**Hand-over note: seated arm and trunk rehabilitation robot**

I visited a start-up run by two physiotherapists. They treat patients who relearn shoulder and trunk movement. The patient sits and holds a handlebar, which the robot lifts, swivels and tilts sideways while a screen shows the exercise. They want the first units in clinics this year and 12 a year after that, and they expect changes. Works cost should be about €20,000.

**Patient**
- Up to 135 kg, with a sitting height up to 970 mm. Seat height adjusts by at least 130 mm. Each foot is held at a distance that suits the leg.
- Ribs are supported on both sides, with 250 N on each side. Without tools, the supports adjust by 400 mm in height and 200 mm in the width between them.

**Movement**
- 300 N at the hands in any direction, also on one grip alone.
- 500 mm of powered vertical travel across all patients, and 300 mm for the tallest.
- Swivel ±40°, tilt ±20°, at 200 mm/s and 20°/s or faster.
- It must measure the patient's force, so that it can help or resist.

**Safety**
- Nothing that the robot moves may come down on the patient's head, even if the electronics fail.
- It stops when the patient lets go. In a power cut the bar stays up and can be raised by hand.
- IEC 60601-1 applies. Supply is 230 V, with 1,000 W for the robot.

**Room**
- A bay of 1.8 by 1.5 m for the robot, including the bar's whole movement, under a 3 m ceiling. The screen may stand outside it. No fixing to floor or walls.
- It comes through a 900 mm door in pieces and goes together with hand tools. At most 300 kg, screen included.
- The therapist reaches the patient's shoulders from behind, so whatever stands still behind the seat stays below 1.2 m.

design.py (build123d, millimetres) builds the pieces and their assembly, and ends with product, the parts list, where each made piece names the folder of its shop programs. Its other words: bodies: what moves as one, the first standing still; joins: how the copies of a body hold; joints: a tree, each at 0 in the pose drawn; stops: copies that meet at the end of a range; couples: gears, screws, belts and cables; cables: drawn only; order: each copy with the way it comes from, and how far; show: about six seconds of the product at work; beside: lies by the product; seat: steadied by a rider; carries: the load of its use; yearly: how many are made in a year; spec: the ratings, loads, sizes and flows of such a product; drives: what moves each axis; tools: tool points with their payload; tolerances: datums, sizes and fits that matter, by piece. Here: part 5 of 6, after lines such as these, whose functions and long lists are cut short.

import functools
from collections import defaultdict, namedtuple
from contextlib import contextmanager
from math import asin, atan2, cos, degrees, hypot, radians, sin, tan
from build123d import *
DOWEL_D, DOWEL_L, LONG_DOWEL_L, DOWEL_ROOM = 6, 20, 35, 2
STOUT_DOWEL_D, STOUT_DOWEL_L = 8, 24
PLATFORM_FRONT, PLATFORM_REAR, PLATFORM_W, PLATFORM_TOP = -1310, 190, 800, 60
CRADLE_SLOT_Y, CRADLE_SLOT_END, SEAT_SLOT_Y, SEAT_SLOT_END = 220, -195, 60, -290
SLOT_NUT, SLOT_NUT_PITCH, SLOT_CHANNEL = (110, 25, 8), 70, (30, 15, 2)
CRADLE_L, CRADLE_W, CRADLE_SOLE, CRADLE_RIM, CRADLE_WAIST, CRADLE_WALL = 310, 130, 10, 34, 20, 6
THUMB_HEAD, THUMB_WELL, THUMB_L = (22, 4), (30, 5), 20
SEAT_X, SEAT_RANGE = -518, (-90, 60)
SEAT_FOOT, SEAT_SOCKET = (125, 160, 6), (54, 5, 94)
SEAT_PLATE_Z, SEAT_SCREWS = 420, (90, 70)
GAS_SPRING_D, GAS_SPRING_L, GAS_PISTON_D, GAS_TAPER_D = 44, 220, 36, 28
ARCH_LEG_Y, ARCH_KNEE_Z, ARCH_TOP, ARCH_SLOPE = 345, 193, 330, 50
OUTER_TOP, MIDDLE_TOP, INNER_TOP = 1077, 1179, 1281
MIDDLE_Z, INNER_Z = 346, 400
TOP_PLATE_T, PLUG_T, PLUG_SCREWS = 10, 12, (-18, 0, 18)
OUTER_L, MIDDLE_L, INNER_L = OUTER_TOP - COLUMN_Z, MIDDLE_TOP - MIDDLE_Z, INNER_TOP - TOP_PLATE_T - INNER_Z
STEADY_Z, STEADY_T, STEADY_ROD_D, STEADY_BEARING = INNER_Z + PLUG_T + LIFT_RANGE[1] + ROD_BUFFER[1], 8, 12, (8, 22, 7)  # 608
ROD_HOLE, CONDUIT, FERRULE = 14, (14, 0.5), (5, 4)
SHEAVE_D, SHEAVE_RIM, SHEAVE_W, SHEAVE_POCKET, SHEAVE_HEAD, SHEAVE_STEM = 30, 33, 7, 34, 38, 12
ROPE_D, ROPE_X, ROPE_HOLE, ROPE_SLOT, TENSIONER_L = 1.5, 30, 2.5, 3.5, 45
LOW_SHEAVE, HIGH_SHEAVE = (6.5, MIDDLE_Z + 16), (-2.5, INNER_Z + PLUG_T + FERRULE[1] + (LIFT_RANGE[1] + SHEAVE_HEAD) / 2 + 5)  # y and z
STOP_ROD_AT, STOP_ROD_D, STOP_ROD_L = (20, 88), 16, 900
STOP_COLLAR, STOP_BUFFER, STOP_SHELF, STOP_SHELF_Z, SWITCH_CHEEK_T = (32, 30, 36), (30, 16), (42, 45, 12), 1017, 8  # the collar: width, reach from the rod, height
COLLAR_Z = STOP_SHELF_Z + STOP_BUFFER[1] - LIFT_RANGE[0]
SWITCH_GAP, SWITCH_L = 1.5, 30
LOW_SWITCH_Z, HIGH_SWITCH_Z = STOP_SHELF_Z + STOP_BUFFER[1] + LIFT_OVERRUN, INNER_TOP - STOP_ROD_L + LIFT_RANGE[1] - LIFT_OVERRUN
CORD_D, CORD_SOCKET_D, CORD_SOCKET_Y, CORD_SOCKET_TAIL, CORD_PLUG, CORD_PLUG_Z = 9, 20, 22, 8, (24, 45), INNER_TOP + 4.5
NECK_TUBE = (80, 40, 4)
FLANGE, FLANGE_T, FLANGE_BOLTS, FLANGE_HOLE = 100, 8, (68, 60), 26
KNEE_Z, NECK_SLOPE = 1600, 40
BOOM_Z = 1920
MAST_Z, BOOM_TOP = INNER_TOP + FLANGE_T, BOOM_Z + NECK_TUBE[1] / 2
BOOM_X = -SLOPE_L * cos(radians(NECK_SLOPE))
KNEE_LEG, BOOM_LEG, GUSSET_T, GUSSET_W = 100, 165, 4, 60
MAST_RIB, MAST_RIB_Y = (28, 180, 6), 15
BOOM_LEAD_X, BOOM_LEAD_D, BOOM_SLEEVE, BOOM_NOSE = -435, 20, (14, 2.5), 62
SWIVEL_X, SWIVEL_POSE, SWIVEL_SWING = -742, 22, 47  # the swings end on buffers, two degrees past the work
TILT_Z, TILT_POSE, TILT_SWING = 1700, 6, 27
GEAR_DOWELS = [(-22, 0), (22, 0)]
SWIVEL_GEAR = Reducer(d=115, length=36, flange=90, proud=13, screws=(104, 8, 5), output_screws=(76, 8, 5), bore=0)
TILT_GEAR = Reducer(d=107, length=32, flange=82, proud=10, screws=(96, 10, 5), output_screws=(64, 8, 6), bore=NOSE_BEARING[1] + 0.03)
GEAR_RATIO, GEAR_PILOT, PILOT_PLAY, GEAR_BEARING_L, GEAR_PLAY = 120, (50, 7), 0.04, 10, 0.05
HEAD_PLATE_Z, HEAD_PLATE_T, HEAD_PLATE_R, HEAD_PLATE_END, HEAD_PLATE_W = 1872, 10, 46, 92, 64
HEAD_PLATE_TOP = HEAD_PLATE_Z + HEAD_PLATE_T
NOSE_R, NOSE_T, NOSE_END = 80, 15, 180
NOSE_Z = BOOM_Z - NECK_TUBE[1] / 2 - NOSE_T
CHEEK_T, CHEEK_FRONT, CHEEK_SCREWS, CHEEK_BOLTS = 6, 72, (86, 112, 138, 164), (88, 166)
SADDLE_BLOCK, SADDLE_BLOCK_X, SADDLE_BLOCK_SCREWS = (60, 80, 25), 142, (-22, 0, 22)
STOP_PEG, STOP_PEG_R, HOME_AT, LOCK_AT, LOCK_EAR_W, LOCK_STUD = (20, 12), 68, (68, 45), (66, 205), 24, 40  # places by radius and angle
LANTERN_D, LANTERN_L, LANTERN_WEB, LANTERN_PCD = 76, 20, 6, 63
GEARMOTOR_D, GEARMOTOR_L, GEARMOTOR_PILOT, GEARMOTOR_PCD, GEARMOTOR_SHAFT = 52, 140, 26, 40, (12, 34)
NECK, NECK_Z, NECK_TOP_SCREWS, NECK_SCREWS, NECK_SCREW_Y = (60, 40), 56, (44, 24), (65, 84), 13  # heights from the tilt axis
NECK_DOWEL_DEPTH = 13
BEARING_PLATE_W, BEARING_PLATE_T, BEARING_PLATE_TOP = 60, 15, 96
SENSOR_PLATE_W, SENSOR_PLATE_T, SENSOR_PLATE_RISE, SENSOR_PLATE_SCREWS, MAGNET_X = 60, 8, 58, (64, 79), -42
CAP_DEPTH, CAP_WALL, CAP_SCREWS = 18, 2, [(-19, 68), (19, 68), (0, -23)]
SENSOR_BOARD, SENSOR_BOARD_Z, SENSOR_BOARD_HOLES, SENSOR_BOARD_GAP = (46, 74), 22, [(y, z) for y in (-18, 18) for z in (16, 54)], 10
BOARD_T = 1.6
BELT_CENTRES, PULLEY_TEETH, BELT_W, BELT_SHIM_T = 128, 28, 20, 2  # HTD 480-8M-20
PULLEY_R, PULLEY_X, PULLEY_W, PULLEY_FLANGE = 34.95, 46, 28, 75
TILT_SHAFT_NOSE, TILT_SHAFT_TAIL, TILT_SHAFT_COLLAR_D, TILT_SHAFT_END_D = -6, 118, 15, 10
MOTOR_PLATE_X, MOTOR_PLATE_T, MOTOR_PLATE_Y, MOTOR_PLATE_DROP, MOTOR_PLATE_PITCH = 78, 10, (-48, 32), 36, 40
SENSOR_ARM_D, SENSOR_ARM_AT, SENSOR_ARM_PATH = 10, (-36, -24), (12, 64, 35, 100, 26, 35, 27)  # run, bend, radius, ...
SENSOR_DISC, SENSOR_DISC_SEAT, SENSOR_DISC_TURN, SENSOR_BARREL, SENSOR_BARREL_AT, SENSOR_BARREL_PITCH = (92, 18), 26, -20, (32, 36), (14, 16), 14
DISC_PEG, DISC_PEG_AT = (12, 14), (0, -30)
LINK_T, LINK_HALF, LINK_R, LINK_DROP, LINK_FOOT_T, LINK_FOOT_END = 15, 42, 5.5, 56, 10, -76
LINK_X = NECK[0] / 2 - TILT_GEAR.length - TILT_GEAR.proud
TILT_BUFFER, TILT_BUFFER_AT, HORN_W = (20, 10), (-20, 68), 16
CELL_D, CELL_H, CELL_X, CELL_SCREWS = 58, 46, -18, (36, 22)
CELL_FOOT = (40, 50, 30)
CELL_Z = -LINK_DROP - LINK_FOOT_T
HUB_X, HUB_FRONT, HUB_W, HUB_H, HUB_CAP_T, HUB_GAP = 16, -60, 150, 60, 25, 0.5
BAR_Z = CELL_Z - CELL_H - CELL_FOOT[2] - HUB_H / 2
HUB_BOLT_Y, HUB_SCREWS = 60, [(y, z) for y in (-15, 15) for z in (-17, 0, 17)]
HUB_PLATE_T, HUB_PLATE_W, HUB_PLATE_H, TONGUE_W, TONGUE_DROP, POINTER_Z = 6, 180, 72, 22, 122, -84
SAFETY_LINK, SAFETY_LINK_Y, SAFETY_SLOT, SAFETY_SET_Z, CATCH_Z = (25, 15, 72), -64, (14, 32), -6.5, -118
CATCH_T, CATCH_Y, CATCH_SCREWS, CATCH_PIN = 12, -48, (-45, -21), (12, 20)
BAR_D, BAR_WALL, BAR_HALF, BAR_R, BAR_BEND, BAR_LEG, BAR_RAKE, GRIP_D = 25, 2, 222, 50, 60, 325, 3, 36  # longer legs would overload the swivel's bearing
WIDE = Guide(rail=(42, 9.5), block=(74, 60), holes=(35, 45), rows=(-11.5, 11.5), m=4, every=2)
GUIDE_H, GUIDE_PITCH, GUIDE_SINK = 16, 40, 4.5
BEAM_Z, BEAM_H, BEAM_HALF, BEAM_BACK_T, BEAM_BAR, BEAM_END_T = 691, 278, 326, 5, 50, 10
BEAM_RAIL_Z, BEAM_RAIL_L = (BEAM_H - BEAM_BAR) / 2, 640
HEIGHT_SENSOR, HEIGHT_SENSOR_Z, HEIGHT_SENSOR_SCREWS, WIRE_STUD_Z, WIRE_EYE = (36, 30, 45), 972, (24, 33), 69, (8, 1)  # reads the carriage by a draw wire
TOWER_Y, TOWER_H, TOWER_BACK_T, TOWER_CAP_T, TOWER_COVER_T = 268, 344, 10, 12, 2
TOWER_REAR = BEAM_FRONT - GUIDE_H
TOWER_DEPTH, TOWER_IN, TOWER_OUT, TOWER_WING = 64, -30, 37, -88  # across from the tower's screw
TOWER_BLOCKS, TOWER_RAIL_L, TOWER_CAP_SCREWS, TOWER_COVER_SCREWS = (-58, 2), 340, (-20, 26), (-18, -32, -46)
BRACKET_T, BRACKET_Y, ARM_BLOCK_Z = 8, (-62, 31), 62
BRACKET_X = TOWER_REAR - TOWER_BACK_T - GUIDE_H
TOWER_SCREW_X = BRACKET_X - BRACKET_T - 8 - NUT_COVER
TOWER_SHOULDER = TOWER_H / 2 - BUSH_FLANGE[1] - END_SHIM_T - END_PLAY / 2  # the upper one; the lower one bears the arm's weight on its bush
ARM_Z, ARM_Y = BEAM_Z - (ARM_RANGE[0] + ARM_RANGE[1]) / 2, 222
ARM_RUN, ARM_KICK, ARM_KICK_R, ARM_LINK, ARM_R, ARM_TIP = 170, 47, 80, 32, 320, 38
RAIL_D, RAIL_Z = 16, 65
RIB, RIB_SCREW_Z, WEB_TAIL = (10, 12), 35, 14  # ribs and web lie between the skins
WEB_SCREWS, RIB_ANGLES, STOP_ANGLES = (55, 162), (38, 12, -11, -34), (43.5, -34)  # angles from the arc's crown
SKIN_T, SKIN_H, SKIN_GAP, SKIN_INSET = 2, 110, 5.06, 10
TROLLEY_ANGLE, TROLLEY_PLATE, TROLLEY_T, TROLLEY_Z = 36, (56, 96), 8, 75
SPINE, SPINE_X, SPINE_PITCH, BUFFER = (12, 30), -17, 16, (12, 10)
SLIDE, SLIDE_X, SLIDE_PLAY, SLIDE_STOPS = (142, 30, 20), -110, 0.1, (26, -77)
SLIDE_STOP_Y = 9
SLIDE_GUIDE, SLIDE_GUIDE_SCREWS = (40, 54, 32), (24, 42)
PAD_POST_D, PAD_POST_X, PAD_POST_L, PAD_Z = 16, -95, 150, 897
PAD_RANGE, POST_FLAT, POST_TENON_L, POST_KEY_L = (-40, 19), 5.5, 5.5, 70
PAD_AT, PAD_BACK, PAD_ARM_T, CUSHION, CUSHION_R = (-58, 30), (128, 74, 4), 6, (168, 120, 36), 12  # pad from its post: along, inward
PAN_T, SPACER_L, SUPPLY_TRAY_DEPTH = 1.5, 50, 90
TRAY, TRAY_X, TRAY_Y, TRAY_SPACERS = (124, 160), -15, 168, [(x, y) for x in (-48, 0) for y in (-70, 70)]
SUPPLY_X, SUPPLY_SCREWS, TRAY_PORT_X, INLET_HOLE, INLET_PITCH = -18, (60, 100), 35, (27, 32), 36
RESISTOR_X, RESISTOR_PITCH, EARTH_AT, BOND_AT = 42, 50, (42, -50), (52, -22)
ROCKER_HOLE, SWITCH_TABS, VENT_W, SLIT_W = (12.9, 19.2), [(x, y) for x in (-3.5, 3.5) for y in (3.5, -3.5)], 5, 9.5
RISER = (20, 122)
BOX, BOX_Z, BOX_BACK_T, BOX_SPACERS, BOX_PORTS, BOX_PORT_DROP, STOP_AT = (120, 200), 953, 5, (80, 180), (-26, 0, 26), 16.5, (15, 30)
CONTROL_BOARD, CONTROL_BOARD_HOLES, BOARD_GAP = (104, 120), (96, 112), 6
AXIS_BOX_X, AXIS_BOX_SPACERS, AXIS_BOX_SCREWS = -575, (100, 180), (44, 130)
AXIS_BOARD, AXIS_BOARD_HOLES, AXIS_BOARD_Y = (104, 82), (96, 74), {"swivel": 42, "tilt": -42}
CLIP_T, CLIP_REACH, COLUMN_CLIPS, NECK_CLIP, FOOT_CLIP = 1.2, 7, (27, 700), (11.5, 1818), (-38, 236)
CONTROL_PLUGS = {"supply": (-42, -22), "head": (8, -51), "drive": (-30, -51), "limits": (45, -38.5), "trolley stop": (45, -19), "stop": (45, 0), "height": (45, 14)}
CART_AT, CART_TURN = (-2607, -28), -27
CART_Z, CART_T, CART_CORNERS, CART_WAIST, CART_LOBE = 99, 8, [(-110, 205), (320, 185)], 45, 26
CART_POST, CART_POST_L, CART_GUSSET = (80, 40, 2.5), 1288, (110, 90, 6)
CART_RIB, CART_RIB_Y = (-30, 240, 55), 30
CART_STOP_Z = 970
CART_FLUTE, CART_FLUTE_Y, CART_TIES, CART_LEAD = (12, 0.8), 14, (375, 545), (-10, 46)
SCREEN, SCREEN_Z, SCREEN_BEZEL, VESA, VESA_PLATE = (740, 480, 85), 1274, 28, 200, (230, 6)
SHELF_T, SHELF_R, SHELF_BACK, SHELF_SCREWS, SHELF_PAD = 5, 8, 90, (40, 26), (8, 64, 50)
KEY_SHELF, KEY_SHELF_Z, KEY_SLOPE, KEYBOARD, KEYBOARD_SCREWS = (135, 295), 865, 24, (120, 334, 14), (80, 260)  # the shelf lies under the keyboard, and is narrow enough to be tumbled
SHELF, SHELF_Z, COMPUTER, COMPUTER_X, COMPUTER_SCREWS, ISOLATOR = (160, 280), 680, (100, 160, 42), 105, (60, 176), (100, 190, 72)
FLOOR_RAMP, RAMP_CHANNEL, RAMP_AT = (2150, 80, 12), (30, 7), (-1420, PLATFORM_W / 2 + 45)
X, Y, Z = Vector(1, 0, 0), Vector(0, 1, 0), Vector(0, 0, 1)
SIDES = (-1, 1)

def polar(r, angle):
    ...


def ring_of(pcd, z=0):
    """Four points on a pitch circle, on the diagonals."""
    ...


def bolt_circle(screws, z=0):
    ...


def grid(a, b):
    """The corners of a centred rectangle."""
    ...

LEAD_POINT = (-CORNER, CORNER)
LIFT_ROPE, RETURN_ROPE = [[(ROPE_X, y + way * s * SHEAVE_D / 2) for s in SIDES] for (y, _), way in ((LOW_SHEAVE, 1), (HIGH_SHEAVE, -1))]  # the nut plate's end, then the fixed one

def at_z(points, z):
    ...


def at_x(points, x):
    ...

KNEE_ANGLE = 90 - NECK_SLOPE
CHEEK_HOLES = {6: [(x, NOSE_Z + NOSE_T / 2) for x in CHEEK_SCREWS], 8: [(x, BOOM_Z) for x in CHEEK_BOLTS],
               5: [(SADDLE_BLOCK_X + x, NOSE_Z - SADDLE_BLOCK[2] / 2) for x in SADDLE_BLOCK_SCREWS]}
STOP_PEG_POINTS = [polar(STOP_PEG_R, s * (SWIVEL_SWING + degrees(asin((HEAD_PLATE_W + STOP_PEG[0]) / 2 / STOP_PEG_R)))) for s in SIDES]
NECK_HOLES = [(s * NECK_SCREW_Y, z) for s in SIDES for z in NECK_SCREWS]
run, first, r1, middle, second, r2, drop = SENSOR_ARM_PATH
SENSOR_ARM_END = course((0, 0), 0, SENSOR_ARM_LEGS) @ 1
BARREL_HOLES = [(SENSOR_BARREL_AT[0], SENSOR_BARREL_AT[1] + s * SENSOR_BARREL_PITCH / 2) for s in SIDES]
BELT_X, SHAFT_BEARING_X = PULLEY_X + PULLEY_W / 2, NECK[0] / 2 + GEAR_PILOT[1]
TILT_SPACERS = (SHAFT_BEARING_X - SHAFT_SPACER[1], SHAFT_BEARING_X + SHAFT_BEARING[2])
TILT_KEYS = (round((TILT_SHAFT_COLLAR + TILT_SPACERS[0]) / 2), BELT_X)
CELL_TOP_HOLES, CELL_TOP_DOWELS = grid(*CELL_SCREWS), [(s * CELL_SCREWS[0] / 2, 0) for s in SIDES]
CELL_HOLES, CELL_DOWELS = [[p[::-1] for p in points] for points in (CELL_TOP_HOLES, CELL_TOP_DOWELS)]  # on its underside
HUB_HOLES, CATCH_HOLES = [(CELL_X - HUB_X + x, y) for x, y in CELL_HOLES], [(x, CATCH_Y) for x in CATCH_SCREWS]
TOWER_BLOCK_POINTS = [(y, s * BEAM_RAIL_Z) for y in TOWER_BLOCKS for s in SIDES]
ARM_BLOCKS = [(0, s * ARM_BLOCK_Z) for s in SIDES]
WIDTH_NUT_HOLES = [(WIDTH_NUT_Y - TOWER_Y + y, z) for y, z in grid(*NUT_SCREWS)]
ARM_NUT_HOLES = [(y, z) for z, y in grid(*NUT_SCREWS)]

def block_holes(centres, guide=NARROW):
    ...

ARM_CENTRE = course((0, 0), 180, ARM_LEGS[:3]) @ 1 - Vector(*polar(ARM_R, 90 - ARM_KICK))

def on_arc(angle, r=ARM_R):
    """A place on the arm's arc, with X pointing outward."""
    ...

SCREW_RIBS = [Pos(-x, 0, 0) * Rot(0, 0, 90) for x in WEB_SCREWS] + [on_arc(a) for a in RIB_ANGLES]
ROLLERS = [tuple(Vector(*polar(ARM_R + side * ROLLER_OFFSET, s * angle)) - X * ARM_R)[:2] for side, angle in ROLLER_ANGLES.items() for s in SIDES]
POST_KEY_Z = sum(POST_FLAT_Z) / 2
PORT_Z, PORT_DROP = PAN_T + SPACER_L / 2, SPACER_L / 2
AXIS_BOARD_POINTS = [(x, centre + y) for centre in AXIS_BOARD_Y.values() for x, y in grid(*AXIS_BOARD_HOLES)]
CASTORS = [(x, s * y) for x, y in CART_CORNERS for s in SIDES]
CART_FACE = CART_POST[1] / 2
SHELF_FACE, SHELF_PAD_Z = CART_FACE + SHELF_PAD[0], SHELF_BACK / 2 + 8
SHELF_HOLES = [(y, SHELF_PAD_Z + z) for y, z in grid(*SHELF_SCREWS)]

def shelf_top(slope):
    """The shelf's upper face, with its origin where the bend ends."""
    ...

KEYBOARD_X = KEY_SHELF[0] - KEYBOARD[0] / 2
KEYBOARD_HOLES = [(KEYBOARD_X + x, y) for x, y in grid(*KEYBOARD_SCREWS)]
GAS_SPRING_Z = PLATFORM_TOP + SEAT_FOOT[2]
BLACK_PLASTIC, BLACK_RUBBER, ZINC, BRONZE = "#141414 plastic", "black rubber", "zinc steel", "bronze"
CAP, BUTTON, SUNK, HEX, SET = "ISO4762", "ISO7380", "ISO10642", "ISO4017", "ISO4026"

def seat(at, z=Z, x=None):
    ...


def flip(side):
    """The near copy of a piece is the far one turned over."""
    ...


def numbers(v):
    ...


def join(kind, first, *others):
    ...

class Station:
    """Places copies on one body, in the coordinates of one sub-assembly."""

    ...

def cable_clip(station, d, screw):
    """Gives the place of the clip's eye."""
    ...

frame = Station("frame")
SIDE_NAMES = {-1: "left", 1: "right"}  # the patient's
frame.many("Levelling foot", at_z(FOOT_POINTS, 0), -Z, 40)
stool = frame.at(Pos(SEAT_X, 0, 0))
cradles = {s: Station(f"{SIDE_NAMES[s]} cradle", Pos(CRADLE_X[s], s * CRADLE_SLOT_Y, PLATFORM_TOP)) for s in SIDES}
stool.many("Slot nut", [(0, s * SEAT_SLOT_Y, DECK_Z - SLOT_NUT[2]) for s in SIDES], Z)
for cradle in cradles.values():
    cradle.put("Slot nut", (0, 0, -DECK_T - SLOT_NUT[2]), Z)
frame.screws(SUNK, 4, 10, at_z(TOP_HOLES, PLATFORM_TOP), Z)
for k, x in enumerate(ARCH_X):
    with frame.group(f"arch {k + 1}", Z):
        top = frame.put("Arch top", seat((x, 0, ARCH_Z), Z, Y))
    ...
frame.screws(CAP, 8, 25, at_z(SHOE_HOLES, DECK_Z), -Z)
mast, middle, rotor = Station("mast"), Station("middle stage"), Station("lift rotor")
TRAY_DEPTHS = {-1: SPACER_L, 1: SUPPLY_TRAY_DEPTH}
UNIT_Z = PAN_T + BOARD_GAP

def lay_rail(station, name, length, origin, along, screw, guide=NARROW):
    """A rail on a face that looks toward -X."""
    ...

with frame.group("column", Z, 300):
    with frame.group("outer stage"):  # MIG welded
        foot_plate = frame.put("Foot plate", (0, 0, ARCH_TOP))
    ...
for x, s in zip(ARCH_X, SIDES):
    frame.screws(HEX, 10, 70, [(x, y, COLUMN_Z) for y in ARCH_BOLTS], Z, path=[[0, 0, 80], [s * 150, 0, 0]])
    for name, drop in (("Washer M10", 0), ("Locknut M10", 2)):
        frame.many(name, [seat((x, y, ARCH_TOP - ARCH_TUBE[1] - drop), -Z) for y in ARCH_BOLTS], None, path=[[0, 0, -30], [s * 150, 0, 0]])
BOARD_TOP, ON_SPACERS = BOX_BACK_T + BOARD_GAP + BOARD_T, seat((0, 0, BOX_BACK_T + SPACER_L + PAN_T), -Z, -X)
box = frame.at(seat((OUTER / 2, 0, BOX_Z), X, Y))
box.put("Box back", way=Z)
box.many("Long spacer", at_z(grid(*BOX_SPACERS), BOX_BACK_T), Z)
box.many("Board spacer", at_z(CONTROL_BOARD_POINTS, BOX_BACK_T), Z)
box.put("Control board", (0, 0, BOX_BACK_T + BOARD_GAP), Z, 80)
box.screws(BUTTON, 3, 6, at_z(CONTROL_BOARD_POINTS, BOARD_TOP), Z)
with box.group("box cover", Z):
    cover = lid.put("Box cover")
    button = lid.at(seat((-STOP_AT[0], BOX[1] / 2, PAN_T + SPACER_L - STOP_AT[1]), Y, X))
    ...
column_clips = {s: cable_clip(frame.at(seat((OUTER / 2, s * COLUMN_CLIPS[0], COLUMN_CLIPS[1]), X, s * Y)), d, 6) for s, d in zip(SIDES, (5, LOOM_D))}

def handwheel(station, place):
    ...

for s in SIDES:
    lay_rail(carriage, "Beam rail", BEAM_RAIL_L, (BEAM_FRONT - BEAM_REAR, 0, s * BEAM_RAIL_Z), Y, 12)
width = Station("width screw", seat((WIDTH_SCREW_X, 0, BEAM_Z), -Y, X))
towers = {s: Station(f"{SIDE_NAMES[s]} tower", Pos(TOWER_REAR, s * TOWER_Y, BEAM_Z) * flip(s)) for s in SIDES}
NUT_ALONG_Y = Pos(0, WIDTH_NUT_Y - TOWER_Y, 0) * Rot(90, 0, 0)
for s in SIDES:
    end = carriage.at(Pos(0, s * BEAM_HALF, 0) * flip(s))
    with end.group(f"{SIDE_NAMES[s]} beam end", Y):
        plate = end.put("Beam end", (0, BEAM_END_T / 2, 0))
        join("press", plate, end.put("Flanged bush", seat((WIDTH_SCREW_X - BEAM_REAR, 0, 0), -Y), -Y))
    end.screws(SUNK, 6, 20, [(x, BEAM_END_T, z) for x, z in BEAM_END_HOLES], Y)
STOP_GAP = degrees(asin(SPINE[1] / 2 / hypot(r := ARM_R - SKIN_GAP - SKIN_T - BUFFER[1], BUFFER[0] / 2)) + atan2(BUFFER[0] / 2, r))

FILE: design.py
TROLLEY_RANGE = (STOP_ANGLES[1] + STOP_GAP - TROLLEY_ANGLE, STOP_ANGLES[0] - STOP_GAP - TROLLEY_ANGLE)
limbs = {}
for s, tower in towers.items():
    side, upright = SIDE_NAMES[s], Station(f"{SIDE_NAMES[s]} tower screw", Pos(TOWER_SCREW_X, s * TOWER_Y, BEAM_Z))
    arm = Station(f"{side} arm", Pos(BRACKET_X, s * TOWER_Y, ARM_Z) * flip(s))
    track = arm.at(Pos(-BRACKET_T, ARM_Y - TOWER_Y, 0))
    centre = track.point(*ARM_CENTRE)
    trolley = Station(f"{side} trolley", Pos(*centre) * Rot(0, 0, s * (90 - TROLLEY_ANGLE)) * Pos(ARM_R, 0, 0))
    for y in TOWER_BLOCKS:
        tower.many("Guide block", [seat((GUIDE_H, y, i * BEAM_RAIL_Z), -X, Y) for i in SIDES], Y, 170)
    tower.put("Nut spacer", NUT_ALONG_Y, -X)
    tower.put("Tower back", way=-X)
    tower.screws(SUNK, 3, 14, at_x(block_holes(TOWER_BLOCK_POINTS), -TOWER_BACK_T), -X)
    tower.screws(SUNK, 5, 40, at_x(WIDTH_NUT_HOLES, -TOWER_BACK_T), -X)
    lay_rail(tower, "Tower rail", TOWER_RAIL_L, (-TOWER_BACK_T, 0, 0), Z, 12, WIDE)
    for _, z in ARM_BLOCKS:
        arm.put("Wide guide block", seat((GUIDE_H, 0, z), -X, Z), Z, 300)
    with arm.group(f"{side} arm", -X):
        with arm.group(f"{side} track"):  # TIG welded
            bracket = arm.put("Arm bracket")
            rails = track.many("Arm rail", [(0, 0, i * RAIL_Z) for i in SIDES], -X)
            web = track.put("Arm web", way=-Y)
            ribs = [track.put("Arm rib", rib, Plane(rib).x_dir, 30) for rib in map(on_arc, (*RIB_ANGLES, STOP_ANGLES[0]))]
            ribs.append(track.put("Arm end", on_arc(1 - ARM_TIP), -X, 30))
            for rail in rails:
                join("weld", rail, bracket, web, *ribs)
            join("weld", web, bracket)
        for name, i in (("Outer skin", 1), ("Inner skin", -1)):
            track.put(name, way=i * Y, travel=40)
            for rib in SCREW_RIBS:
                track.at(rib).screws(BUTTON, 4, 6, [(i * (SKIN_GAP + SKIN_T), 0, k * RIB_SCREW_Z) for k in SIDES], i * X)
        buffers = [track.at(on_arc(STOP_ANGLES[0])).put("Trolley buffer", seat((-SKIN_GAP - SKIN_T, 0, 0), -X), -X, 20)]
        with trolley.group(f"{side} trolley", Z, 200, turn={"at": centre, "axis": [0, 0, s], "angle": 90}):
            spine = trolley.put("Trolley spine", (SPINE_X, 0, 0))
            for i in SIDES:
                half = trolley.at(flip(i) * Pos(0, 0, TROLLEY_Z))
                with half.group(f"{side} {'upper' if i > 0 else 'lower'} rollers", Z):
                    half.put("Trolley plate")
                    half.many("Roller", at_z(ROLLERS, 0), -Z, 30)
                    half.many("Locknut M6", at_z(ROLLERS, TROLLEY_T), Z, 20)
                half.screws(SUNK, 5, 20, [(SPINE_X, k * SPINE_PITCH / 2, TROLLEY_T) for k in SIDES], Z)
                slide_guide = half.put("Slide guide", (0, 0, TROLLEY_T), Z)
                half.screws(CAP, 5, 40, at_z(grid(*SLIDE_GUIDE_SCREWS), TROLLEY_T + SLIDE_GUIDE[2]), Z)
        buffers.append(track.at(on_arc(STOP_ANGLES[1])).put("Trolley buffer", seat((-SKIN_GAP - SKIN_T, 0, 0), -X), -X, 20))
        brake = trolley.put("Brake knob", seat((0, 0, -RAIL_Z - RAIL_D / 2 - 45), -Z), -Z)
        screw, nut = arm.step([upright.copy("Tower screw"), arm.copy("Tower nut", seat((TOWER_SCREW_X - BRACKET_X, 0, 0), Z, -X))], -X)
        arm.screws(CAP, 5, 20, at_x(ARM_NUT_HOLES, 0), X)
    arm.screws(CAP, 4, 12, at_x(block_holes(ARM_BLOCKS, WIDE), -BRACKET_T), -X, path=[[-60, 0, 0], [0, s * 250, 0]])
    upright.put("End shim", (0, 0, TOWER_SHOULDER), Z)
    caps = []
    for i in SIDES:
        end = tower.at(Pos(0, 0, i * s * TOWER_H / 2))
        with end.group(f"{side} {'top' if i > 0 else 'bottom'} cap", i * s * Z):
            caps.append(end.put("Tower cap", (0, 0, i * s * TOWER_CAP_T / 2)))
            join("press", caps[-1], end.put("Flanged bush", seat((TOWER_SCREW_X - TOWER_REAR, 0, 0), -i * s * Z), -i * s * Z))
        end.screws(CAP, 5, 20, [(-TOWER_BACK_T / 2, y, i * s * TOWER_CAP_T) for y in TOWER_CAP_SCREWS], i * s * Z)
    tower.put("Tower cover", way=Y, travel=80)
    tower.screws(BUTTON, 4, 10, [(x, TOWER_OUT + TOWER_COVER_T, i * (TOWER_H + TOWER_CAP_T) / 2) for x in TOWER_COVER_SCREWS for i in SIDES], Y)
    handwheel(upright, Pos(0, 0, TOWER_H / 2 + TOWER_CAP_T + 2) * Rot(0, 0, 0 if s < 0 else -45))

    slide = trolley.at(Pos(0, 0, TROLLEY_Z + TROLLEY_T)).on(f"{side} pad slide")
    bar = slide.put("Pad slide", way=-X, travel=70)
    stop_screws = slide.screws(CAP, 4, 6, [(x, SLIDE_STOP_Y, SLIDE[2]) for x in SLIDE_STOPS], Z)
    slide_clamp = slide.on(trolley.body).put("Clamp knob", (0, 0, SLIDE[2] + 16), Z)
    slide.put("Clamp knob", seat((SLIDE_X + SLIDE[0], 0, SLIDE[2] / 2), X), X)
    pad = Station(f"{side} pad post", Pos(*slide.point(PAD_POST_X, 0, 0)[:2], PAD_Z))
    stem = pad.at(Pos(0, 0, -PAD_ARM_T / 2) * Rot(0, 0, 90 - s * TROLLEY_ANGLE))
    with stem.group(f"{side} pad post", Z, 160):
        post = stem.put("Pad post")
        join("press", post, stem.put("Post key", (0, 0, POST_KEY_Z), X, 20))
    post_clamp = slide.put("Clamp knob", seat((PAD_POST_X, s * (POST_FLAT + 16), SLIDE[2] / 2), s * Y), s * Y, 30)
    with pad.group(f"{side} pad", Z):
        face = pad.at(flip(s) * seat((PAD_AT[0], -PAD_AT[1], 0), -Y, X))
        back = face.put("Pad back")
        join("weld", back, pad.put("Pad arm", flip(s), s * Y))
        join("glue", back, face.put("Pad cushion", (0, 0, PAD_BACK[2]), Z))
    pad.put("Wide washer", (0, 0, PAD_ARM_T / 2), Z)
    pad.put("Clamp knob", (0, 0, PAD_ARM_T / 2 + 1.6), Z)
    limbs[s] = dict(centre=centre, screw=screw, nut=nut, bracket=bracket, caps=caps, spine=spine, buffers=buffers, brake=brake, rail=rails[s < 0],
                    slide=slide, guide=slide_guide, stop_screws=stop_screws, slide_clamp=[slide_clamp, bar], post_clamp=[post_clamp, post])
handwheel(width, Pos(0, 0, BEAM_HALF + BEAM_END_T + 2) * Rot(0, 0, 158))

# ---------------------------------------------------------------- lower stop
collar = Station("stop collar", Pos(*STOP_ROD_AT, COLLAR_Z))
plunger = collar.at(seat((0, STOP_COLLAR[1], STOP_COLLAR[2] / 2), Y, X))
with mast.group("stop rod", Z, 700):
    stop_rod = mast.put("Stop rod", (*STOP_ROD_AT, INNER_TOP))
    stop_collar = collar.put("Stop collar", way=Z, travel=240)
    index_plunger = plunger.step([plunger.copy("Index plunger"), plunger.on("index pin").copy("Index pin")], Z, 40)

# ---------------------------------------------------------------- gooseneck, MIG welded
mast.put("Cord plug", (0, CORD_SOCKET_Y, CORD_PLUG_Z), Z)
with mast.group("gooseneck", Z):
    along, out = Vector(-cos(radians(NECK_SLOPE)), 0, sin(radians(NECK_SLOPE))), Vector(sin(radians(NECK_SLOPE)), 0, cos(radians(NECK_SLOPE)))
    flange = mast.put("Mast flange", (0, 0, INNER_TOP))
    upright = mast.put("Mast", seat((0, 0, MAST_Z), X, Z), Z)
    slope = mast.put("Boom slope", seat((0, 0, KNEE_Z), out, along), along)
    boom = mast.put("Boom", seat((BOOM_X, 0, BOOM_Z), Z, -X), -X)
    join("weld", upright, flange, slope)
    for rib in mast.many("Mast rib", [(-NECK_TUBE[1] / 2, s * MAST_RIB_Y, MAST_Z) for s in SIDES], -X):
        join("weld", rib, upright, flange)
    join("weld", boom, slope, *mast.many("Boom sleeve", [seat((SWIVEL_X + x, 0, BOOM_Z), Y) for x in CHEEK_BOLTS], Y, 100))
    for name, corner, normal, leg, bend, tubes in (("Knee", (0, 0, KNEE_Z), X, KNEE_LEG, KNEE_ANGLE, (upright, slope)), ("Boom", (BOOM_X, 0, BOOM_Z), Z, BOOM_LEG, NECK_SLOPE, (slope, boom))):
        bisector = (normal + out).normalized()
        apex = mast.at(seat(Vector(corner) - bisector * NECK_TUBE[1] / 2 / cos(radians(bend / 2)), Y, bisector.cross(Y)))
        webs = apex.many(f"{name} gusset", [(0, 0, s * (GUSSET_W - GUSSET_T) / 2) for s in SIDES], -Y)
        strap = apex.put(f"{name} strap", (0, -polar(leg, bend / 2)[1], 0), -Y)
        for web in webs:
            join("weld", web, *tubes, strap)
for s in SIDES:
    mast.screws(CAP, 8, 16, [(x, y, MAST_Z) for x, y in grid(*FLANGE_BOLTS) if s * y > 0], Z, path=[[0, 0, 26], [0, s * 60, 0]])

mast.screws(CAP, 8, 25, [(*STOP_ROD_AT, MAST_Z)], Z)
grommet = mast.put("Tube grommet", (BOOM_LEAD_X, 0, BOOM_TOP - NECK_TUBE[2]), Z)
join("snap", boom, grommet)
join("rests", mast.put("Loom tie", (BOOM_LEAD_X, 0, BOOM_TOP + 2), in_place="tied"), grommet)  # the leads hang by it

# ---------------------------------------------------------------- axis box
axis_box = mast.at(seat((AXIS_BOX_X, 0, BOOM_TOP), Z, Y))
axis_boards = {axis: axis_box.at(Pos(0, y, 0)) for axis, y in AXIS_BOARD_Y.items()}
axis_box.put("Axis box back", way=Z)
axis_box.screws(SUNK, 4, 10, at_z(grid(*AXIS_BOX_SCREWS), BOX_BACK_T), Z)
axis_box.many("Long spacer", at_z(grid(*AXIS_BOX_SPACERS), BOX_BACK_T), Z)
axis_box.many("Board spacer", at_z(AXIS_BOARD_POINTS, BOX_BACK_T), Z)
for board in axis_boards.values():
    board.put("Axis board", (0, 0, BOX_BACK_T + BOARD_GAP), Z, 80)
axis_box.screws(BUTTON, 3, 6, at_z(AXIS_BOARD_POINTS, BOARD_TOP), Z)
axis_lid = axis_box.at(ON_SPACERS)
with axis_box.group("axis box cover", Z):
    axis_lid.put("Axis box cover")
    for name, inward, way in (("Cable gland", 0, -X), ("Gland nut", PAN_T, X)):
        axis_lid.many(name, [seat((inward - BOX[0] / 2, y, BOX_PORT_DROP), way) for y in AXIS_BOARD_Y.values()], way, 20)
axis_lid.screws(BUTTON, 4, 8, at_z(grid(*AXIS_BOX_SPACERS), 0), -Z)

# ---------------------------------------------------------------- head
nose = mast.at(Pos(SWIVEL_X, 0, 0))
swivel = Station("swivel", nose.frame * Rot(0, 0, SWIVEL_POSE))
tilt = Station("tilt", swivel.frame * Pos(0, 0, TILT_Z) * Rot(TILT_POSE, 0, 0))
swivel_rotor = nose.on("swivel rotor")
lower, upper = Station("tilt input", swivel.frame * Pos(0, 0, TILT_Z)), Station("tilt rotor", swivel.frame * Pos(0, 0, TILT_Z + BELT_CENTRES))
LANTERN_Z, CHEEK_Y = HEAD_PLATE_TOP + SWIVEL_GEAR.proud + SWIVEL_GEAR.length, NECK_TUBE[0] / 2 + CHEEK_T


def pulley(station, way):
    wheel = station.at(seat((PULLEY_X, 0, 0), X, Z))
    copy = wheel.put("Pulley", way=way, travel=80)
    wheel.screws(SET, 5, 10, [(0, -GEARMOTOR_SHAFT[0] / 2 - 10, PULLEY_W / 2)], -Y)
    return copy


def reducer(axis, place, case, output, drive, way):
    """Gives its wave generator and its output flange."""
    parts = [station.copy(f"{axis} {name}", place) for station, name in ((drive, "wave generator"), (output, "reducer flange"), (case, "reducer"))]
    return case.step(parts, way)[:2]


def locating_pins(station, holder, points, out, names=("Dowel", "Diamond pin")):
    """A round dowel and a diamond pin, which is pressed in with its lands square to the line between the two."""
    line = Vector(points[1]) - Vector(points[0])
    join("press", holder, *station.step([station.copy(name, seat(p, out, line)) for name, p in zip(names, points)], out))


with nose.group("head", -X, 260):
    nose.put("Swivel housing", (0, 0, NOSE_Z))
    swivel_gear = reducer("Swivel", Pos(0, 0, HEAD_PLATE_TOP), nose, swivel, swivel_rotor, Z)
    nose.screws(CAP, 5, 45, bolt_circle(SWIVEL_GEAR.screws, LANTERN_Z), Z)
    stop_pegs = nose.many("Stop peg", [seat(p, -Z) for p in at_z(STOP_PEG_POINTS, NOSE_Z)], -Z)
    home = nose.at(Pos(*polar(*HOME_AT), 0))  # sees the edge of the head plate's tongue
    home.put("Limit switch", seat((0, 0, HEAD_PLATE_TOP + SWITCH_GAP), -Z), Z)
    home.put("Nut M8x1", (0, 0, NOSE_Z + NOSE_T), Z)
    with swivel.group("swivel frame", -Z):
        head_plate = swivel.put("Head plate", (0, 0, HEAD_PLATE_Z))
        locating_pins(swivel, head_plate, at_z(GEAR_DOWELS, HEAD_PLATE_Z - NECK_DOWEL_DEPTH), Z, ("Long dowel", "Long diamond pin"))
        swivel.put("Head neck", (0, 0, TILT_Z + NECK_Z), -Z)
        swivel.screws(SUNK, 6, 25, at_z(grid(*NECK_TOP_SCREWS), HEAD_PLATE_TOP), Z)
        motor = upper.on(swivel.body)
        with motor.group("tilt drive", -Z):
            motor.put("Motor plate", (MOTOR_PLATE_X, 0, 0))
            tilt_drive = motor.at(seat((MOTOR_PLATE_X + MOTOR_PLATE_T, 0, 0), -X, Z))
            tilt_motor = motor.step([tilt_drive.copy("Gearmotor"), tilt_drive.on(upper.body).copy("Gearmotor shaft")], X)
            motor.screws(BUTTON, 5, 20, [(MOTOR_PLATE_X, a, b) for a, b, _ in ring_of(GEARMOTOR_PCD)], -X)
            upper_pulley = pulley(upper, -Z)
        swivel.put("Belt shim", (MOTOR_PLATE_X + MOTOR_PLATE_T / 2, 0, HEAD_PLATE_Z - BELT_SHIM_T), X, 20)
        swivel.screws(SUNK, 5, 25, [(MOTOR_PLATE_X + MOTOR_PLATE_T / 2, s * MOTOR_PLATE_PITCH / 2, HEAD_PLATE_TOP) for s in SIDES], Z)
    swivel.screws(CAP, 5, 20, bolt_circle(SWIVEL_GEAR.output_screws, HEAD_PLATE_Z), -Z)

    axle = lower.on(swivel.body)
    rear = axle.at(seat((NECK[0] / 2, 0, 0), X, Y))
    with axle.group("tilt gear", -Z):
        output, spindle = seat((LINK_X, 0, 0), X, Z), lower.at(seat((0, 0, 0), X, Z))
        tilt_gear = reducer("Tilt", output, axle, tilt, lower, None)
        with spindle.group("tilt shaft", -Z, 140):
            tilt_shaft = spindle.put("Tilt shaft")
            join("press", tilt_shaft, tilt_gear[0], spindle.put("Key", (0, 0, TILT_KEYS[0]), X, 20))
        nose_rings = spindle.on(tilt.body).bearing("Nose bearing", (0, 0, TILT_SHAFT_NOSE), lower.body, -Z)
        spindle.put("Shaft spacer", (0, 0, TILT_SPACERS[0]), Z, 100)
        with rear.group("bearing plate", Z):
            bearing_plate = rear.put("Bearing plate")
            shaft_rings = rear.bearing("Shaft bearing", (0, 0, GEAR_PILOT[1]), lower.body, -Z)
        join("glue", tilt_gear[1], nose_rings[0])
        join("press", bearing_plate, shaft_rings[0])
        join("press", tilt_shaft, nose_rings[1], shaft_rings[1])
        axle.at(output).screws(CAP, 5, 45, bolt_circle(TILT_GEAR.screws, TILT_GEAR.proud), -Z)
        spindle.put("Shaft spacer", (0, 0, TILT_SPACERS[1]), Z, 100)
        join("press", tilt_shaft, spindle.put("Key", (0, 0, TILT_KEYS[1]), X, 20))
        lower_pulley = pulley(lower, Z)
    join("press", bearing_plate, *rear.many("Stout dowel", [(0, y, -STOUT_DOWEL_L / 2) for y in NECK_SCREWS], Z))
    rear.screws(SUNK, 6, 30, at_z(NECK_HOLES, BEARING_PLATE_T), Z)
    belt = axle.put("Belt", (BELT_X, 0, BELT_CENTRES / 2), in_place="wound")  # laid over the flanges with the motor plate let down
    tilt_buffers = [axle.put("Tilt buffer", seat((TILT_BUFFER_AT[0], s * NECK[1] / 2, TILT_BUFFER_AT[1]), s * Y), s * Y) for s in SIDES]
    cell = tilt.at(Pos(CELL_X, 0, CELL_Z))
    with tilt.group("force sensor", -X):
        link = tilt.put("Tilt link")
        locating_pins(tilt.at(output), link, at_z(GEAR_DOWELS, -DOWEL_L / 2), Z)
        locating_pins(cell, link, at_z(CELL_TOP_DOWELS, DOWEL_L / 2), -Z)
        cell.put("Force sensor", way=-Z)
        cell.screws(SUNK, 6, 20, at_z(CELL_TOP_HOLES, LINK_FOOT_T), Z)
        cell.put("Safety link", (0, SAFETY_LINK_Y, 0), -Z)
        cell.put("Link knob", (0, SAFETY_LINK_Y, LINK_FOOT_T), path=[cell.way(Z * 21), cell.way(-X * 60)])
        cell.screws(SET, 5, 5, [(0, SAFETY_LINK_Y - 9, SAFETY_SET_Z)], -Y)
    magnet_pin = tilt.put("Long dowel", seat((MAGNET_X, 0, 0), X), -X)
    join("press", link, magnet_pin)
    tilt.at(output).screws(SUNK, 6, 25, bolt_circle(TILT_GEAR.output_screws, -LINK_T), -Z)
    join("glue", magnet_pin, tilt.put("Magnet", seat((MAGNET_X, 0, 0), -X), -X))
    front = axle.at(seat((-NECK[0] / 2 - SENSOR_PLATE_T, 0, 0), -X, -Y))
    front.put("Sensor plate", (0, 0, -SENSOR_PLATE_T), Z)
    front.screws(SUNK, 5, 20, [(0, y, 0) for y in SENSOR_PLATE_SCREWS], Z)
    front.many("Sensor board spacer", at_z(SENSOR_BOARD_HOLES, 0), Z)
    front.put("Sensor board", seat((0, 0, SENSOR_BOARD_GAP + BOARD_T), -Z, -X), Z)
    front.screws(BUTTON, 3, 6, at_z(SENSOR_BOARD_HOLES, SENSOR_BOARD_GAP + BOARD_T), Z)
    front.put("Sensor cap", way=Z)
    front.screws(CAP, 3, 25, at_z(CAP_SCREWS, CAP_DEPTH), Z)

    with nose.group("swivel drive", Z):
        nose.put("Motor lantern", (0, 0, LANTERN_Z))
        swivel_drive = nose.at(seat((0, 0, LANTERN_Z + LANTERN_L), -Z, Y))
        swivel_motor = nose.step([swivel_drive.copy("Gearmotor"), swivel_rotor.copy("Gearmotor shaft", seat((0, 0, LANTERN_Z + LANTERN_L), -Z, X))], Z)
        nose.screws(CAP, 5, 16, ring_of(GEARMOTOR_PCD, LANTERN_Z + LANTERN_L - LANTERN_WEB), -Z)
    nose.screws(CAP, 5, 30, ring_of(LANTERN_PCD, LANTERN_Z + LANTERN_L), Z)
    for s in SIDES:
        nose.put("Head cheek", (0, s * (CHEEK_Y - CHEEK_T / 2), NOSE_Z), s * Y)
        nose.screws(CAP, 6, 16, [(x, s * CHEEK_Y, z) for x, z in CHEEK_HOLES[6]], s * Y)
    nose.put("Boom saddle", (SADDLE_BLOCK_X, 0, NOSE_Z), X)
    for s in SIDES:
        nose.screws(CAP, 5, 16, [(x, s * CHEEK_Y, z) for x, z in CHEEK_HOLES[5]], s * Y)
for s in SIDES:
    nose.many("Washer M8", [seat((x, s * CHEEK_Y, z), s * Y) for x, z in CHEEK_HOLES[8]], s * Y)
nose.screws(CAP, 8, 110, [(x, -CHEEK_Y - 1.6, z) for x, z in CHEEK_HOLES[8]], -Y)
nose.many("Locknut M8", [seat((x, CHEEK_Y + 1.6, z), Y) for x, z in CHEEK_HOLES[8]], Y)
lock = swivel.at(Pos(*polar(*LOCK_AT), 0))
with lock.group("transport lock", path=[[0, 0, -20], swivel.way(-X * 60)]):  # backed out of its hole, and held by its nut
    lock.put("Lock knob", seat((0, 0, NOSE_Z - 1 - LOCK_STUD), -Z))
    lock.put("Nut M8", seat((0, 0, HEAD_PLATE_Z), -Z), Z, 40)

neck_clip = cable_clip(swivel.at(seat((NECK_CLIP[0], NECK[1] / 2, NECK_CLIP[1]), Y, -X)), 11, 8)
arc = motor.at(Pos(MOTOR_PLATE_X, *SENSOR_ARM_AT))
arc.put("Sensor arm", way=X, travel=20)
arc.screws(SET, 5, 8, [(MOTOR_PLATE_T / 2, -SENSOR_ARM_D / 2 - 8, 0)], -Y)
dish = arc.at(seat((SENSOR_ARM_END.X, 0, SENSOR_ARM_END.Y + SENSOR_DISC_SEAT - SENSOR_DISC[0] / 2), X, Y) * Rot(0, SENSOR_DISC_TURN, 0))
dish.put("Sensor disc", way=-Y)
dish.screws(SET, 5, 5, [(0, (SENSOR_DISC[0] - SENSOR_DISC_SEAT) / 2, SENSOR_ARM_D / 2 + 5)], Z)
dish.put("Posture sensor", seat((*SENSOR_BARREL_AT, -SENSOR_DISC[1] / 2), -Z, X), -X)
dish.screws(SUNK, 4, 25, at_z(BARREL_HOLES, SENSOR_DISC[1] / 2), Z)
dish.put("Disc peg", seat((*DISC_PEG_AT, -SENSOR_DISC[1] / 2), -Z), -Z, 20)  # the disc is aimed by it

hub = tilt.at(Pos(HUB_X, 0, BAR_Z))
HUB_FACE = HUB_FRONT - HUB_PLATE_T
under_cell = cell.at(Pos(0, 0, -CELL_H - CELL_FOOT[2]))
with hub.group("sensor foot", -Z):
    foot = under_cell.put("Sensor foot")
    join("press", foot, *under_cell.many("Dowel", at_z(CELL_DOWELS, -DOWEL_L / 2), -Z))
    locating_pins(under_cell, foot, at_z(CELL_DOWELS, CELL_FOOT[2] - DOWEL_L / 2), Z)
with hub.group("hub", -Z):
    hub.put("Hub block")
    hub.put("Catch plate", (0, CATCH_Y, 0), Z)
    hub.screws(CAP, 6, 70, at_z(CATCH_HOLES, -HUB_H / 2), -Z)
hub.screws(CAP, 6, 100, at_z(HUB_HOLES, -HUB_H / 2), -Z)
tilt.put("Catch pin", seat((CELL_X, CATCH_Y - CATCH_T / 2, CATCH_Z), -Y), -Y)
hub.put("Hub plate", (HUB_FRONT, 0, 0), -X)
hub.screws(BUTTON, 5, 12, at_x(HUB_SCREWS, HUB_FACE), -X)
hub.put("Pointer", seat((HUB_FACE, 0, POINTER_Z), -X, Y), -X)
hub.put("Tongue buffer", seat((HUB_FACE, 0, 10 - TONGUE_DROP), -X, -Y), -X)
hub.screws(BUTTON, 4, 12, [(HUB_FRONT, 0, POINTER_Z), (HUB_FRONT, 0, 10 - TONGUE_DROP)], X)
raked = hub.at(Rot(0, -BAR_RAKE, 0))
with hub.group("handlebar", X, 40):
    bar = raked.put("Handlebar")
    for s in SIDES:
        end = raked.at(Rot(0, 0, 90 - 90 * s))
        join("glue", bar, end.put("Grip switch", way=(Y + Z).normalized()), end.put("Grip", along=bar))
hub.put("Hub cap", way=X)
hub.screws(CAP, 8, 90, [(HUB_FACE, s * HUB_BOLT_Y, 0) for s in SIDES], -X)

# ---------------------------------------------------------------- saddle and foot cradles
saddle = Station("saddle", Pos(SEAT_X, 0, SEAT_PLATE_Z))
with stool.group("seat foot", Z):
    plate = stool.put("Seat foot", (0, 0, PLATFORM_TOP))
    socket = stool.put("Seat socket", (0, 0, GAS_SPRING_Z), Z)
    join("weld", plate, socket)
stool.screws(CAP, 6, 20, at_z(grid(SLOT_NUT_PITCH, 2 * SEAT_SLOT_Y), GAS_SPRING_Z), Z)
gas_spring = stool.step([stool.copy("Gas spring", (0, 0, GAS_SPRING_Z)), stool.on(saddle.body).copy("Gas piston", (0, 0, GAS_SPRING_Z))], Z, 110)
stool.screws(SET, 5, 5, [(0, GAS_SPRING_D / 2 + 5, GAS_SPRING_Z + SEAT_SOCKET[2] - 20)], Y)
with saddle.group("saddle", Z, 50):
    saddle.put("Saddle")
    join("press", gas_spring[1], saddle.put("Seat plate", way=-Z, travel=130))  # a self-holding taper, drawn parallel
    saddle.screws(CAP, 6, 16, at_z(grid(*SEAT_SCREWS), -4), -Z)
soles = {}
for s, cradle in cradles.items():
    soles[s] = cradle.put("Foot cradle", way=Z)
    cradle.many("Thumb screw", [(i * SLOT_NUT_PITCH / 2, 0, CRADLE_SOLE - THUMB_WELL[1]) for i in SIDES], Z)

# ---------------------------------------------------------------- screen trolley
cart = Station("frame", Pos(*CART_AT, 0) * Rot(0, 0, CART_TURN))


def hang_shelf(name, z, slope):
    cart.put(name, (SHELF_FACE, 0, z), X)
    cart.screws(BUTTON, 5, 12, [(SHELF_FACE + SHELF_T, y, z + h) for y, h in SHELF_HOLES], X)
    return cart.at(Pos(SHELF_FACE, 0, z) * shelf_top(slope))


with cart.group("screen trolley", -X):
    with cart.group("trolley frame"):
        base = cart.put("Cart base", (0, 0, CART_Z))
        post = cart.put("Cart post", (0, 0, CART_Z + CART_T), Z)
        for web in cart.many("Cart gusset", [(CART_FACE, s * CART_RIB_Y, CART_Z + CART_T) for s in SIDES], X):
            join("weld", web, base, post)
        join("weld", base, *cart.many("Cart rib", [(0, s * CART_RIB_Y, CART_Z) for s in SIDES], -Z))
        join("weld", post, base, cart.put("Screen plate", (CART_FACE, 0, SCREEN_Z), X))
        join("weld", post, *cart.many("Shelf pad", [(CART_FACE, 0, z + SHELF_PAD_Z) for z in (SHELF_Z, KEY_SHELF_Z)], X))
    join("press", post, cart.put("Post plug", (0, 0, CART_Z + CART_T + CART_POST_L), Z))
    join("press", base, cart.put("Lead bush", seat((0, 0, CART_Z), -Z), -Z))
    cart_stop = cart.at(seat((0, CART_POST[0] / 2, CART_STOP_Z), Y, X))
    cart_stop.put("Stop button", way=Z)
    for (x, y), turn in zip(CASTORS, (60, 0, 20, 90)):
        castor = cart.at(Pos(x, y, CART_Z) * Rot(0, 0, turn))
        castor.step([castor.copy("Castor"), castor.copy("Castor wheel", (-22, 0, 36 - CART_Z))], -Z, 20)
    computer = hang_shelf("Computer shelf", SHELF_Z, 0).at(Pos(COMPUTER_X, 0, 0))
    computer.put("Computer", way=Z)
    computer.put("Isolator", Pos(0, 0, -SHELF_T) * flip(-1), -Z)
    computer.screws(BUTTON, 4, 16, at_z(grid(*COMPUTER_SCREWS), 2), Z)
    keys = hang_shelf("Keyboard shelf", KEY_SHELF_Z, KEY_SLOPE)
    keys.put("Keyboard", (KEYBOARD_X, 0, 0), Z)
    keys.screws(BUTTON, 4, 12, at_z(KEYBOARD_HOLES, -SHELF_T), -Z)
    screen = cart.at(Pos(CART_FACE + VESA_PLATE[1], 0, SCREEN_Z))
    screen.step([screen.copy("Screen"), screen.copy("Screen panel")], X)
    screen.screws(CAP, 6, 16, at_x(grid(VESA, VESA), -VESA_PLATE[1]), -X)
    join("tie", post, *[cart.put("Post tie", (0, 0, z), in_place="tied") for z in CART_TIES])
ramp = frame.put("Floor ramp", (*RAMP_AT, 0), Z)  # over the leads, on the patient's right

# ================================================================ cables
# 230 V:     mains inlet with two fuses T6.3A > two-pole switch > supply. The earth core goes to a stud in the supply's tray;
#            each tray's stud is bonded to a screw in the foot plate.
# 48 V 12.5 A, 25 A for 5 s: supply > servo drive, which takes 10 A at the lift's rated force. The controller holds it to that, so a greater force comes slower.
# 24 V 16 A: supply > control board J1 > two stop relays in series > a fuse T6.3A for each axis board's bridge (4 A rated, 7.2 A peak).
#            A fuse of 1.5 A ahead of the relays feeds the boards' logic, relay coils and proximity sensors, so counting goes on through a stop.
# 5 V:       each board steps it down from that 24 V for itself and its sensors: the sensor board 0.35 A of its converter's 0.6 A.
#            The sensor board has a return core of its own, which no motor current shares.
# Head cord: control board J2 > a spiral cord of 4 x 0.75 and 6 x 0.25 mm2 in the column > socket and plug under the mast > one lead to each head board.
#            Both ends that are threaded go into screw-terminal plugs.
# Lift:      the servo drive runs motor and brake (6 mm lead), reads the encoder (4 mm) and loads the resistor. Bus, both safe-torque-off
#            channels and the two limit switches (J4) reach it from control board J3. Either limit opens its line.
# Pads:      a draw-wire sensor (J7) gives the carriage's height, and so the highest place that the pads can have; a broken lead reads as the top.
# Swivel and tilt: an axis board each runs three phases and the brake and reads the Hall sensors, through one 7 mm lead. It measures the current
#            at a shunt, and switches a resistor in for what the motor gives back. The swivel takes its zero from the home switch (J3).
# Sensors:   the sensor board reads the tilt magnet and both grip switches, passes the bus on to the force and posture sensors, and switches
#            the pointer. When a hand lets go during an exercise, or the force is too high, it drops the alarm line to the control board.
# Stop:      a button on the control box (J6) and one by the keyboard (J5). Each relay's coil runs through one contact of both; the first also
#            drops on a dead bus, the second with the alarm line. Either cuts both head bridges. A two-pole signal relay drops with each;
#            both safe-torque-off channels of the lift run from the logic's 24 V through a pole of both, with no capacitor behind them,
#            so either cuts both within 20 ms. The control board reads all four lines back. All three brakes fall in without current.
# Plugs:     no two on a board are alike, so no lead fits another's place.
# Trolley:   the computer is master of the RS-485 bus, by a white lead and the bus socket. The isolator feeds computer and screen.
# The two mains cords, to the inlet and to the isolator, are left out
cables = []
BEND_R, LOOM_R, COIL_R, COIL_TURNS, PLUG_H = 30, 3.6, 28, 8, 6
GREY_LEAD, WHITE_LEAD, EARTH_LEAD = "#6b6e72 plastic", "#e6e2d8 plastic", "#8fb521 plastic"


def via(station, *points):
    return [(station.body, Vector(station.point(*p))) for p in points]


def cable(d, finish, corners):
    """Runs straight from corner to corner, and rounds each as widely as its neighbours allow."""
    legs = [b - a for (_, a), (_, b) in zip(corners, corners[1:])]
    wanted = [0, *(BEND_R * tan(radians(a.get_angle(b) / 2)) for a, b in zip(legs, legs[1:])), 0]
    share = [min(1, leg.length / (a + b + 1)) for leg, a, b in zip(legs, wanted, wanted[1:])]
    cuts = [0, *(cut * min(a, b) for cut, a, b in zip(wanted[1:], share, share[1:])), 0]
    through = []
    for k, leg in enumerate(legs):
        way, (first, a), (second, b) = leg.normalized(), corners[k], corners[k + 1]
        through.append([first, numbers(a + way * cuts[k]), numbers(way)])
        if leg.length - cuts[k] - cuts[k + 1] > 3 or k == len(legs) - 1:
            through.append([second, numbers(b - way * cuts[k + 1]), numbers(way)])
    cables.append({"d": d, "finish": finish, "through": through})


def alongside(corners, angle, r=LOOM_R):
    """The corners of one cable of a bundle."""
    ways = [(b - a).normalized() for (_, a), (_, b) in zip(corners, corners[1:])]
    side, out = Plane((0, 0, 0), z_dir=ways[0]).x_dir.rotate(Axis((0, 0, 0), ways[0]), angle) * r, []
    for (body, p), before, after in zip(corners, ways[:1] + ways, ways + ways[-1:]):
        side -= before * (side.dot(before + after) / before.dot(before + after))
        out.append((body, p + side))
        side -= after * side.dot(after)
    return out


def plug(board, at, height, start=PLUG_H):
    """Straight up from a plug on a board."""
    return via(board, (*at, BOARD_TOP + start), (*at, height))


def rope(strands, sheave, way, start, end):
    """From the nut plate round a sheave to its fixed end; way: -1 if it passes under the sheave, 1 if over."""
    (held, fixed), (y, z) = strands, sheave
    cables.append({"d": ROPE_D, "finish": "steel", "through": [
        [mast.body, [*held, start], [0, 0, way]], [middle.body, [*held, z], [0, 0, way]], [middle.body, [ROPE_X, y, z + way * SHEAVE_D / 2], [0, -way, 0]],
        [middle.body, [*fixed, z], [0, 0, -way]], [frame.body, [*fixed, end], [0, 0, -way]]]})


# The two ropes that move the middle stage half as far, up and down; the tensioner draws both taut
rope(LIFT_ROPE, LOW_SHEAVE, -1, INNER_Z + PLUG_T + FERRULE[1], STEADY_Z + STEADY_T + FERRULE[1])
rope(RETURN_ROPE, HIGH_SHEAVE, 1, INNER_Z - FERRULE[1], ARCH_TOP + TENSIONER_L)
cable(0.8, "steel", via(wire_stud, (0, WIRE_EYE[0] / 2, SPACER_L + WIRE_EYE[1] / 2)) + via(height_sensor, (0, -HEIGHT_SENSOR[2] / 2 - 5, HEIGHT_SENSOR[1] / 2)))  # the draw wire

# Trays
mains, drive = trays[1], trays[-1]
INLET_BACK, SUPPLY_SIDE, DRIVE_SIDE, TRAY_END = TRAY[1] / 2 - PAN_T - 26, SUPPLY_X + 38, SUPPLY_X + 36, TRAY[1] / 2
STUD_AT = (*EARTH_AT, PAN_T + 4.1)
for finish, ((x, y), (_, out)), z in (("#6b3f22 plastic", SWITCH_TABS[:2], 30), ("#2758b0 plastic", SWITCH_TABS[2:], 36)):
    x += RESISTOR_X
    cable(2.2, finish, via(mains, (x, INLET_BACK, 34), (x, y, 34), (x, y, 17)))
    cable(2.2, finish, via(mains, (x, out, 17), (x, out, z), (SUPPLY_SIDE, out, z)))
cable(2.2, EARTH_LEAD, via(mains, (42, INLET_BACK, 16), (42, 38, 16), (54, 18, 10), (54, -22, STUD_AT[2]), STUD_AT))
for s, depth in TRAY_DEPTHS.items():
    cable(2.2, EARTH_LEAD, via(trays[s], STUD_AT, (56, -66, STUD_AT[2]), (56, -66, depth - 20), (56, -48, depth), (*BOND_AT, depth + 0.6)))
cable(2.2, EARTH_LEAD, via(drive, STUD_AT, (30, EARTH_AT[1], STUD_AT[2]), (DRIVE_SIDE, -44, 12)))
cable(3, GREY_LEAD, via(drive, (RESISTOR_X, 10, PAN_T + 16), (RESISTOR_X, 10, 30), (DRIVE_SIDE, 10, 30)))
cable(4, GREY_LEAD, via(drive, (TRAY_PORT_X, INLET_BACK, 22), (TRAY_PORT_X, 30, 22), (DRIVE_SIDE, 30, 22)))


def into_drive(dx, dz, y):
    x, z = TRAY_PORT_X + dx, PORT_Z + dz
    return via(drive, (x, -TRAY_END - 22, z), (x, -TRAY_END + 12, z), (40, y - 24, 25), (40, y, 25), (DRIVE_SIDE, y, 25))


UNDER_PLATE, MAINS_PORT_Z = ARCH_TOP - PORT_DROP, PAN_T + SUPPLY_TRAY_DEPTH - PORT_DROP
CORD_SIDE, LEAD_SIDE = 3.1, -4.5  # the cord and a 6 mm lead lie side by side in a grommet
cable(6, BLACK_RUBBER, via(mains, (SUPPLY_SIDE, -14, 60), (50, -14, 60), (50, -46, MAINS_PORT_Z), *[(TRAY_PORT_X - LEAD_SIDE, y - TRAY_END, MAINS_PORT_Z) for y in (14, -26)])
      + via(frame, (6, 60, 250), (-60, 34, 256), (-58, -20, 296)) + into_drive(3.3, 3.3, -8))
for d, x, ends in ((6, -6, (3.3, -3.3, -18)), (4, 6, (-3.8, -3.6, -28))):  # motor with brake, encoder
    cable(d, GREY_LEAD, via(servo, (-x, 42, -107), (-x, 68, -107)) + via(frame, (x - 34, -68, 220), (x - 42, -42, 280)) + into_drive(*ends))

# Control box
BOX_PORT_Z = BOX_BACK_T + SPACER_L + PAN_T - BOX_PORT_DROP


def out_of_box(name, x, rise=0, **more):
    z = BOX_PORT_Z + rise
    return plug(box, CONTROL_PLUGS[name], z, **more) + via(box, (x, -84, z), (x, -150, z))


def to_the_riser(name, k, **more):
    return out_of_box(name, BOX_PORTS[1] + k, **more) + via(column_clips[1], (k, 35, 0), (k, -35, 0)) + via(frame, (74 - k, 74 + k, 470), (RISER[0] - k, RISER[1], 385))


DROP_AT = (RISER[0] - LEAD_SIDE - TRAY_X, RISER[1] - TRAY_Y)
cable(6, BLACK_RUBBER, to_the_riser("supply", LEAD_SIDE) + via(mains, (*DROP_AT, 30), (SUPPLY_SIDE, DROP_AT[1], 30)))
cable(5, GREY_LEAD, out_of_box("drive", BOX_PORTS[0]) + via(column_clips[-1], (0, -35, 0), (0, 35, 0))
      + via(frame, (72, -70, 440), (RISER[0], -RISER[1], 385)) + via(drive, (TRAY_X - RISER[0], RISER[1] - TRAY_Y, UNIT_Z + 28)))

for switch, k, z in zip(switches, (-2, 2), (LOW_SWITCH_Z, HIGH_SWITCH_Z)):
    cable(3, BLACK_RUBBER, out_of_box("limits", BOX_PORTS[2] + k, -3) + via(frame, (100 - k, STOP_ROD_AT[1], 800 + k), (100 - k, STOP_ROD_AT[1], z)) + via(switch, (0, 0, -SWITCH_L)))
cable(3, BLACK_RUBBER, out_of_box("height", BOX_PORTS[2] + 4.5, 1) + via(frame, (96, 124, 806), (96, 124, HEIGHT_SENSOR_Z - 20)) + via(height_sensor, (0, 0, 59), (0, 0, HEIGHT_SENSOR[1])))
cable(4, "#8c1a16 plastic", plug(box, CONTROL_PLUGS["stop"], 35) + via(button, (0, 0, -45), (0, 0, -24)))

# The head's cord: box, right riser, tray, conduit, and its spiral between the bush on the steady plate and the socket in the stage cap
COIL_Z, COIL_TOP, COIL_CORNERS = STEADY_Z + 40, INNER_TOP - 72, 4 * COIL_TURNS - 2
turns = [Vector(*polar(COIL_R * 2 ** 0.5, 135 + 90 * k), COIL_Z + (COIL_TOP - COIL_Z) * k / COIL_CORNERS) + Y * (CORD_SOCKET_Y - COIL_R) for k in range(1, COIL_CORNERS + 1)]
coil = via(frame, *turns[:6]) + via(middle, *turns[6:22]) + via(mast, *turns[22:])  # it stretches evenly; its middle turns are drawn on the middle stage
cable(CORD_D, GREY_LEAD, to_the_riser("head", CORD_SIDE, start=0) + via(frame, *[(RISER[0] - CORD_SIDE, y, UNDER_PLATE) for y in (RISER[1], 70)], (*LEAD_POINT, 278), (*LEAD_POINT, COIL_Z))
      + coil + via(mast, (COIL_R, CORD_SOCKET_Y - 6, COIL_TOP + 14), (0, CORD_SOCKET_Y, COIL_TOP + 40), (0, CORD_SOCKET_Y, INNER_Z + INNER_L - CORD_SOCKET_TAIL)))
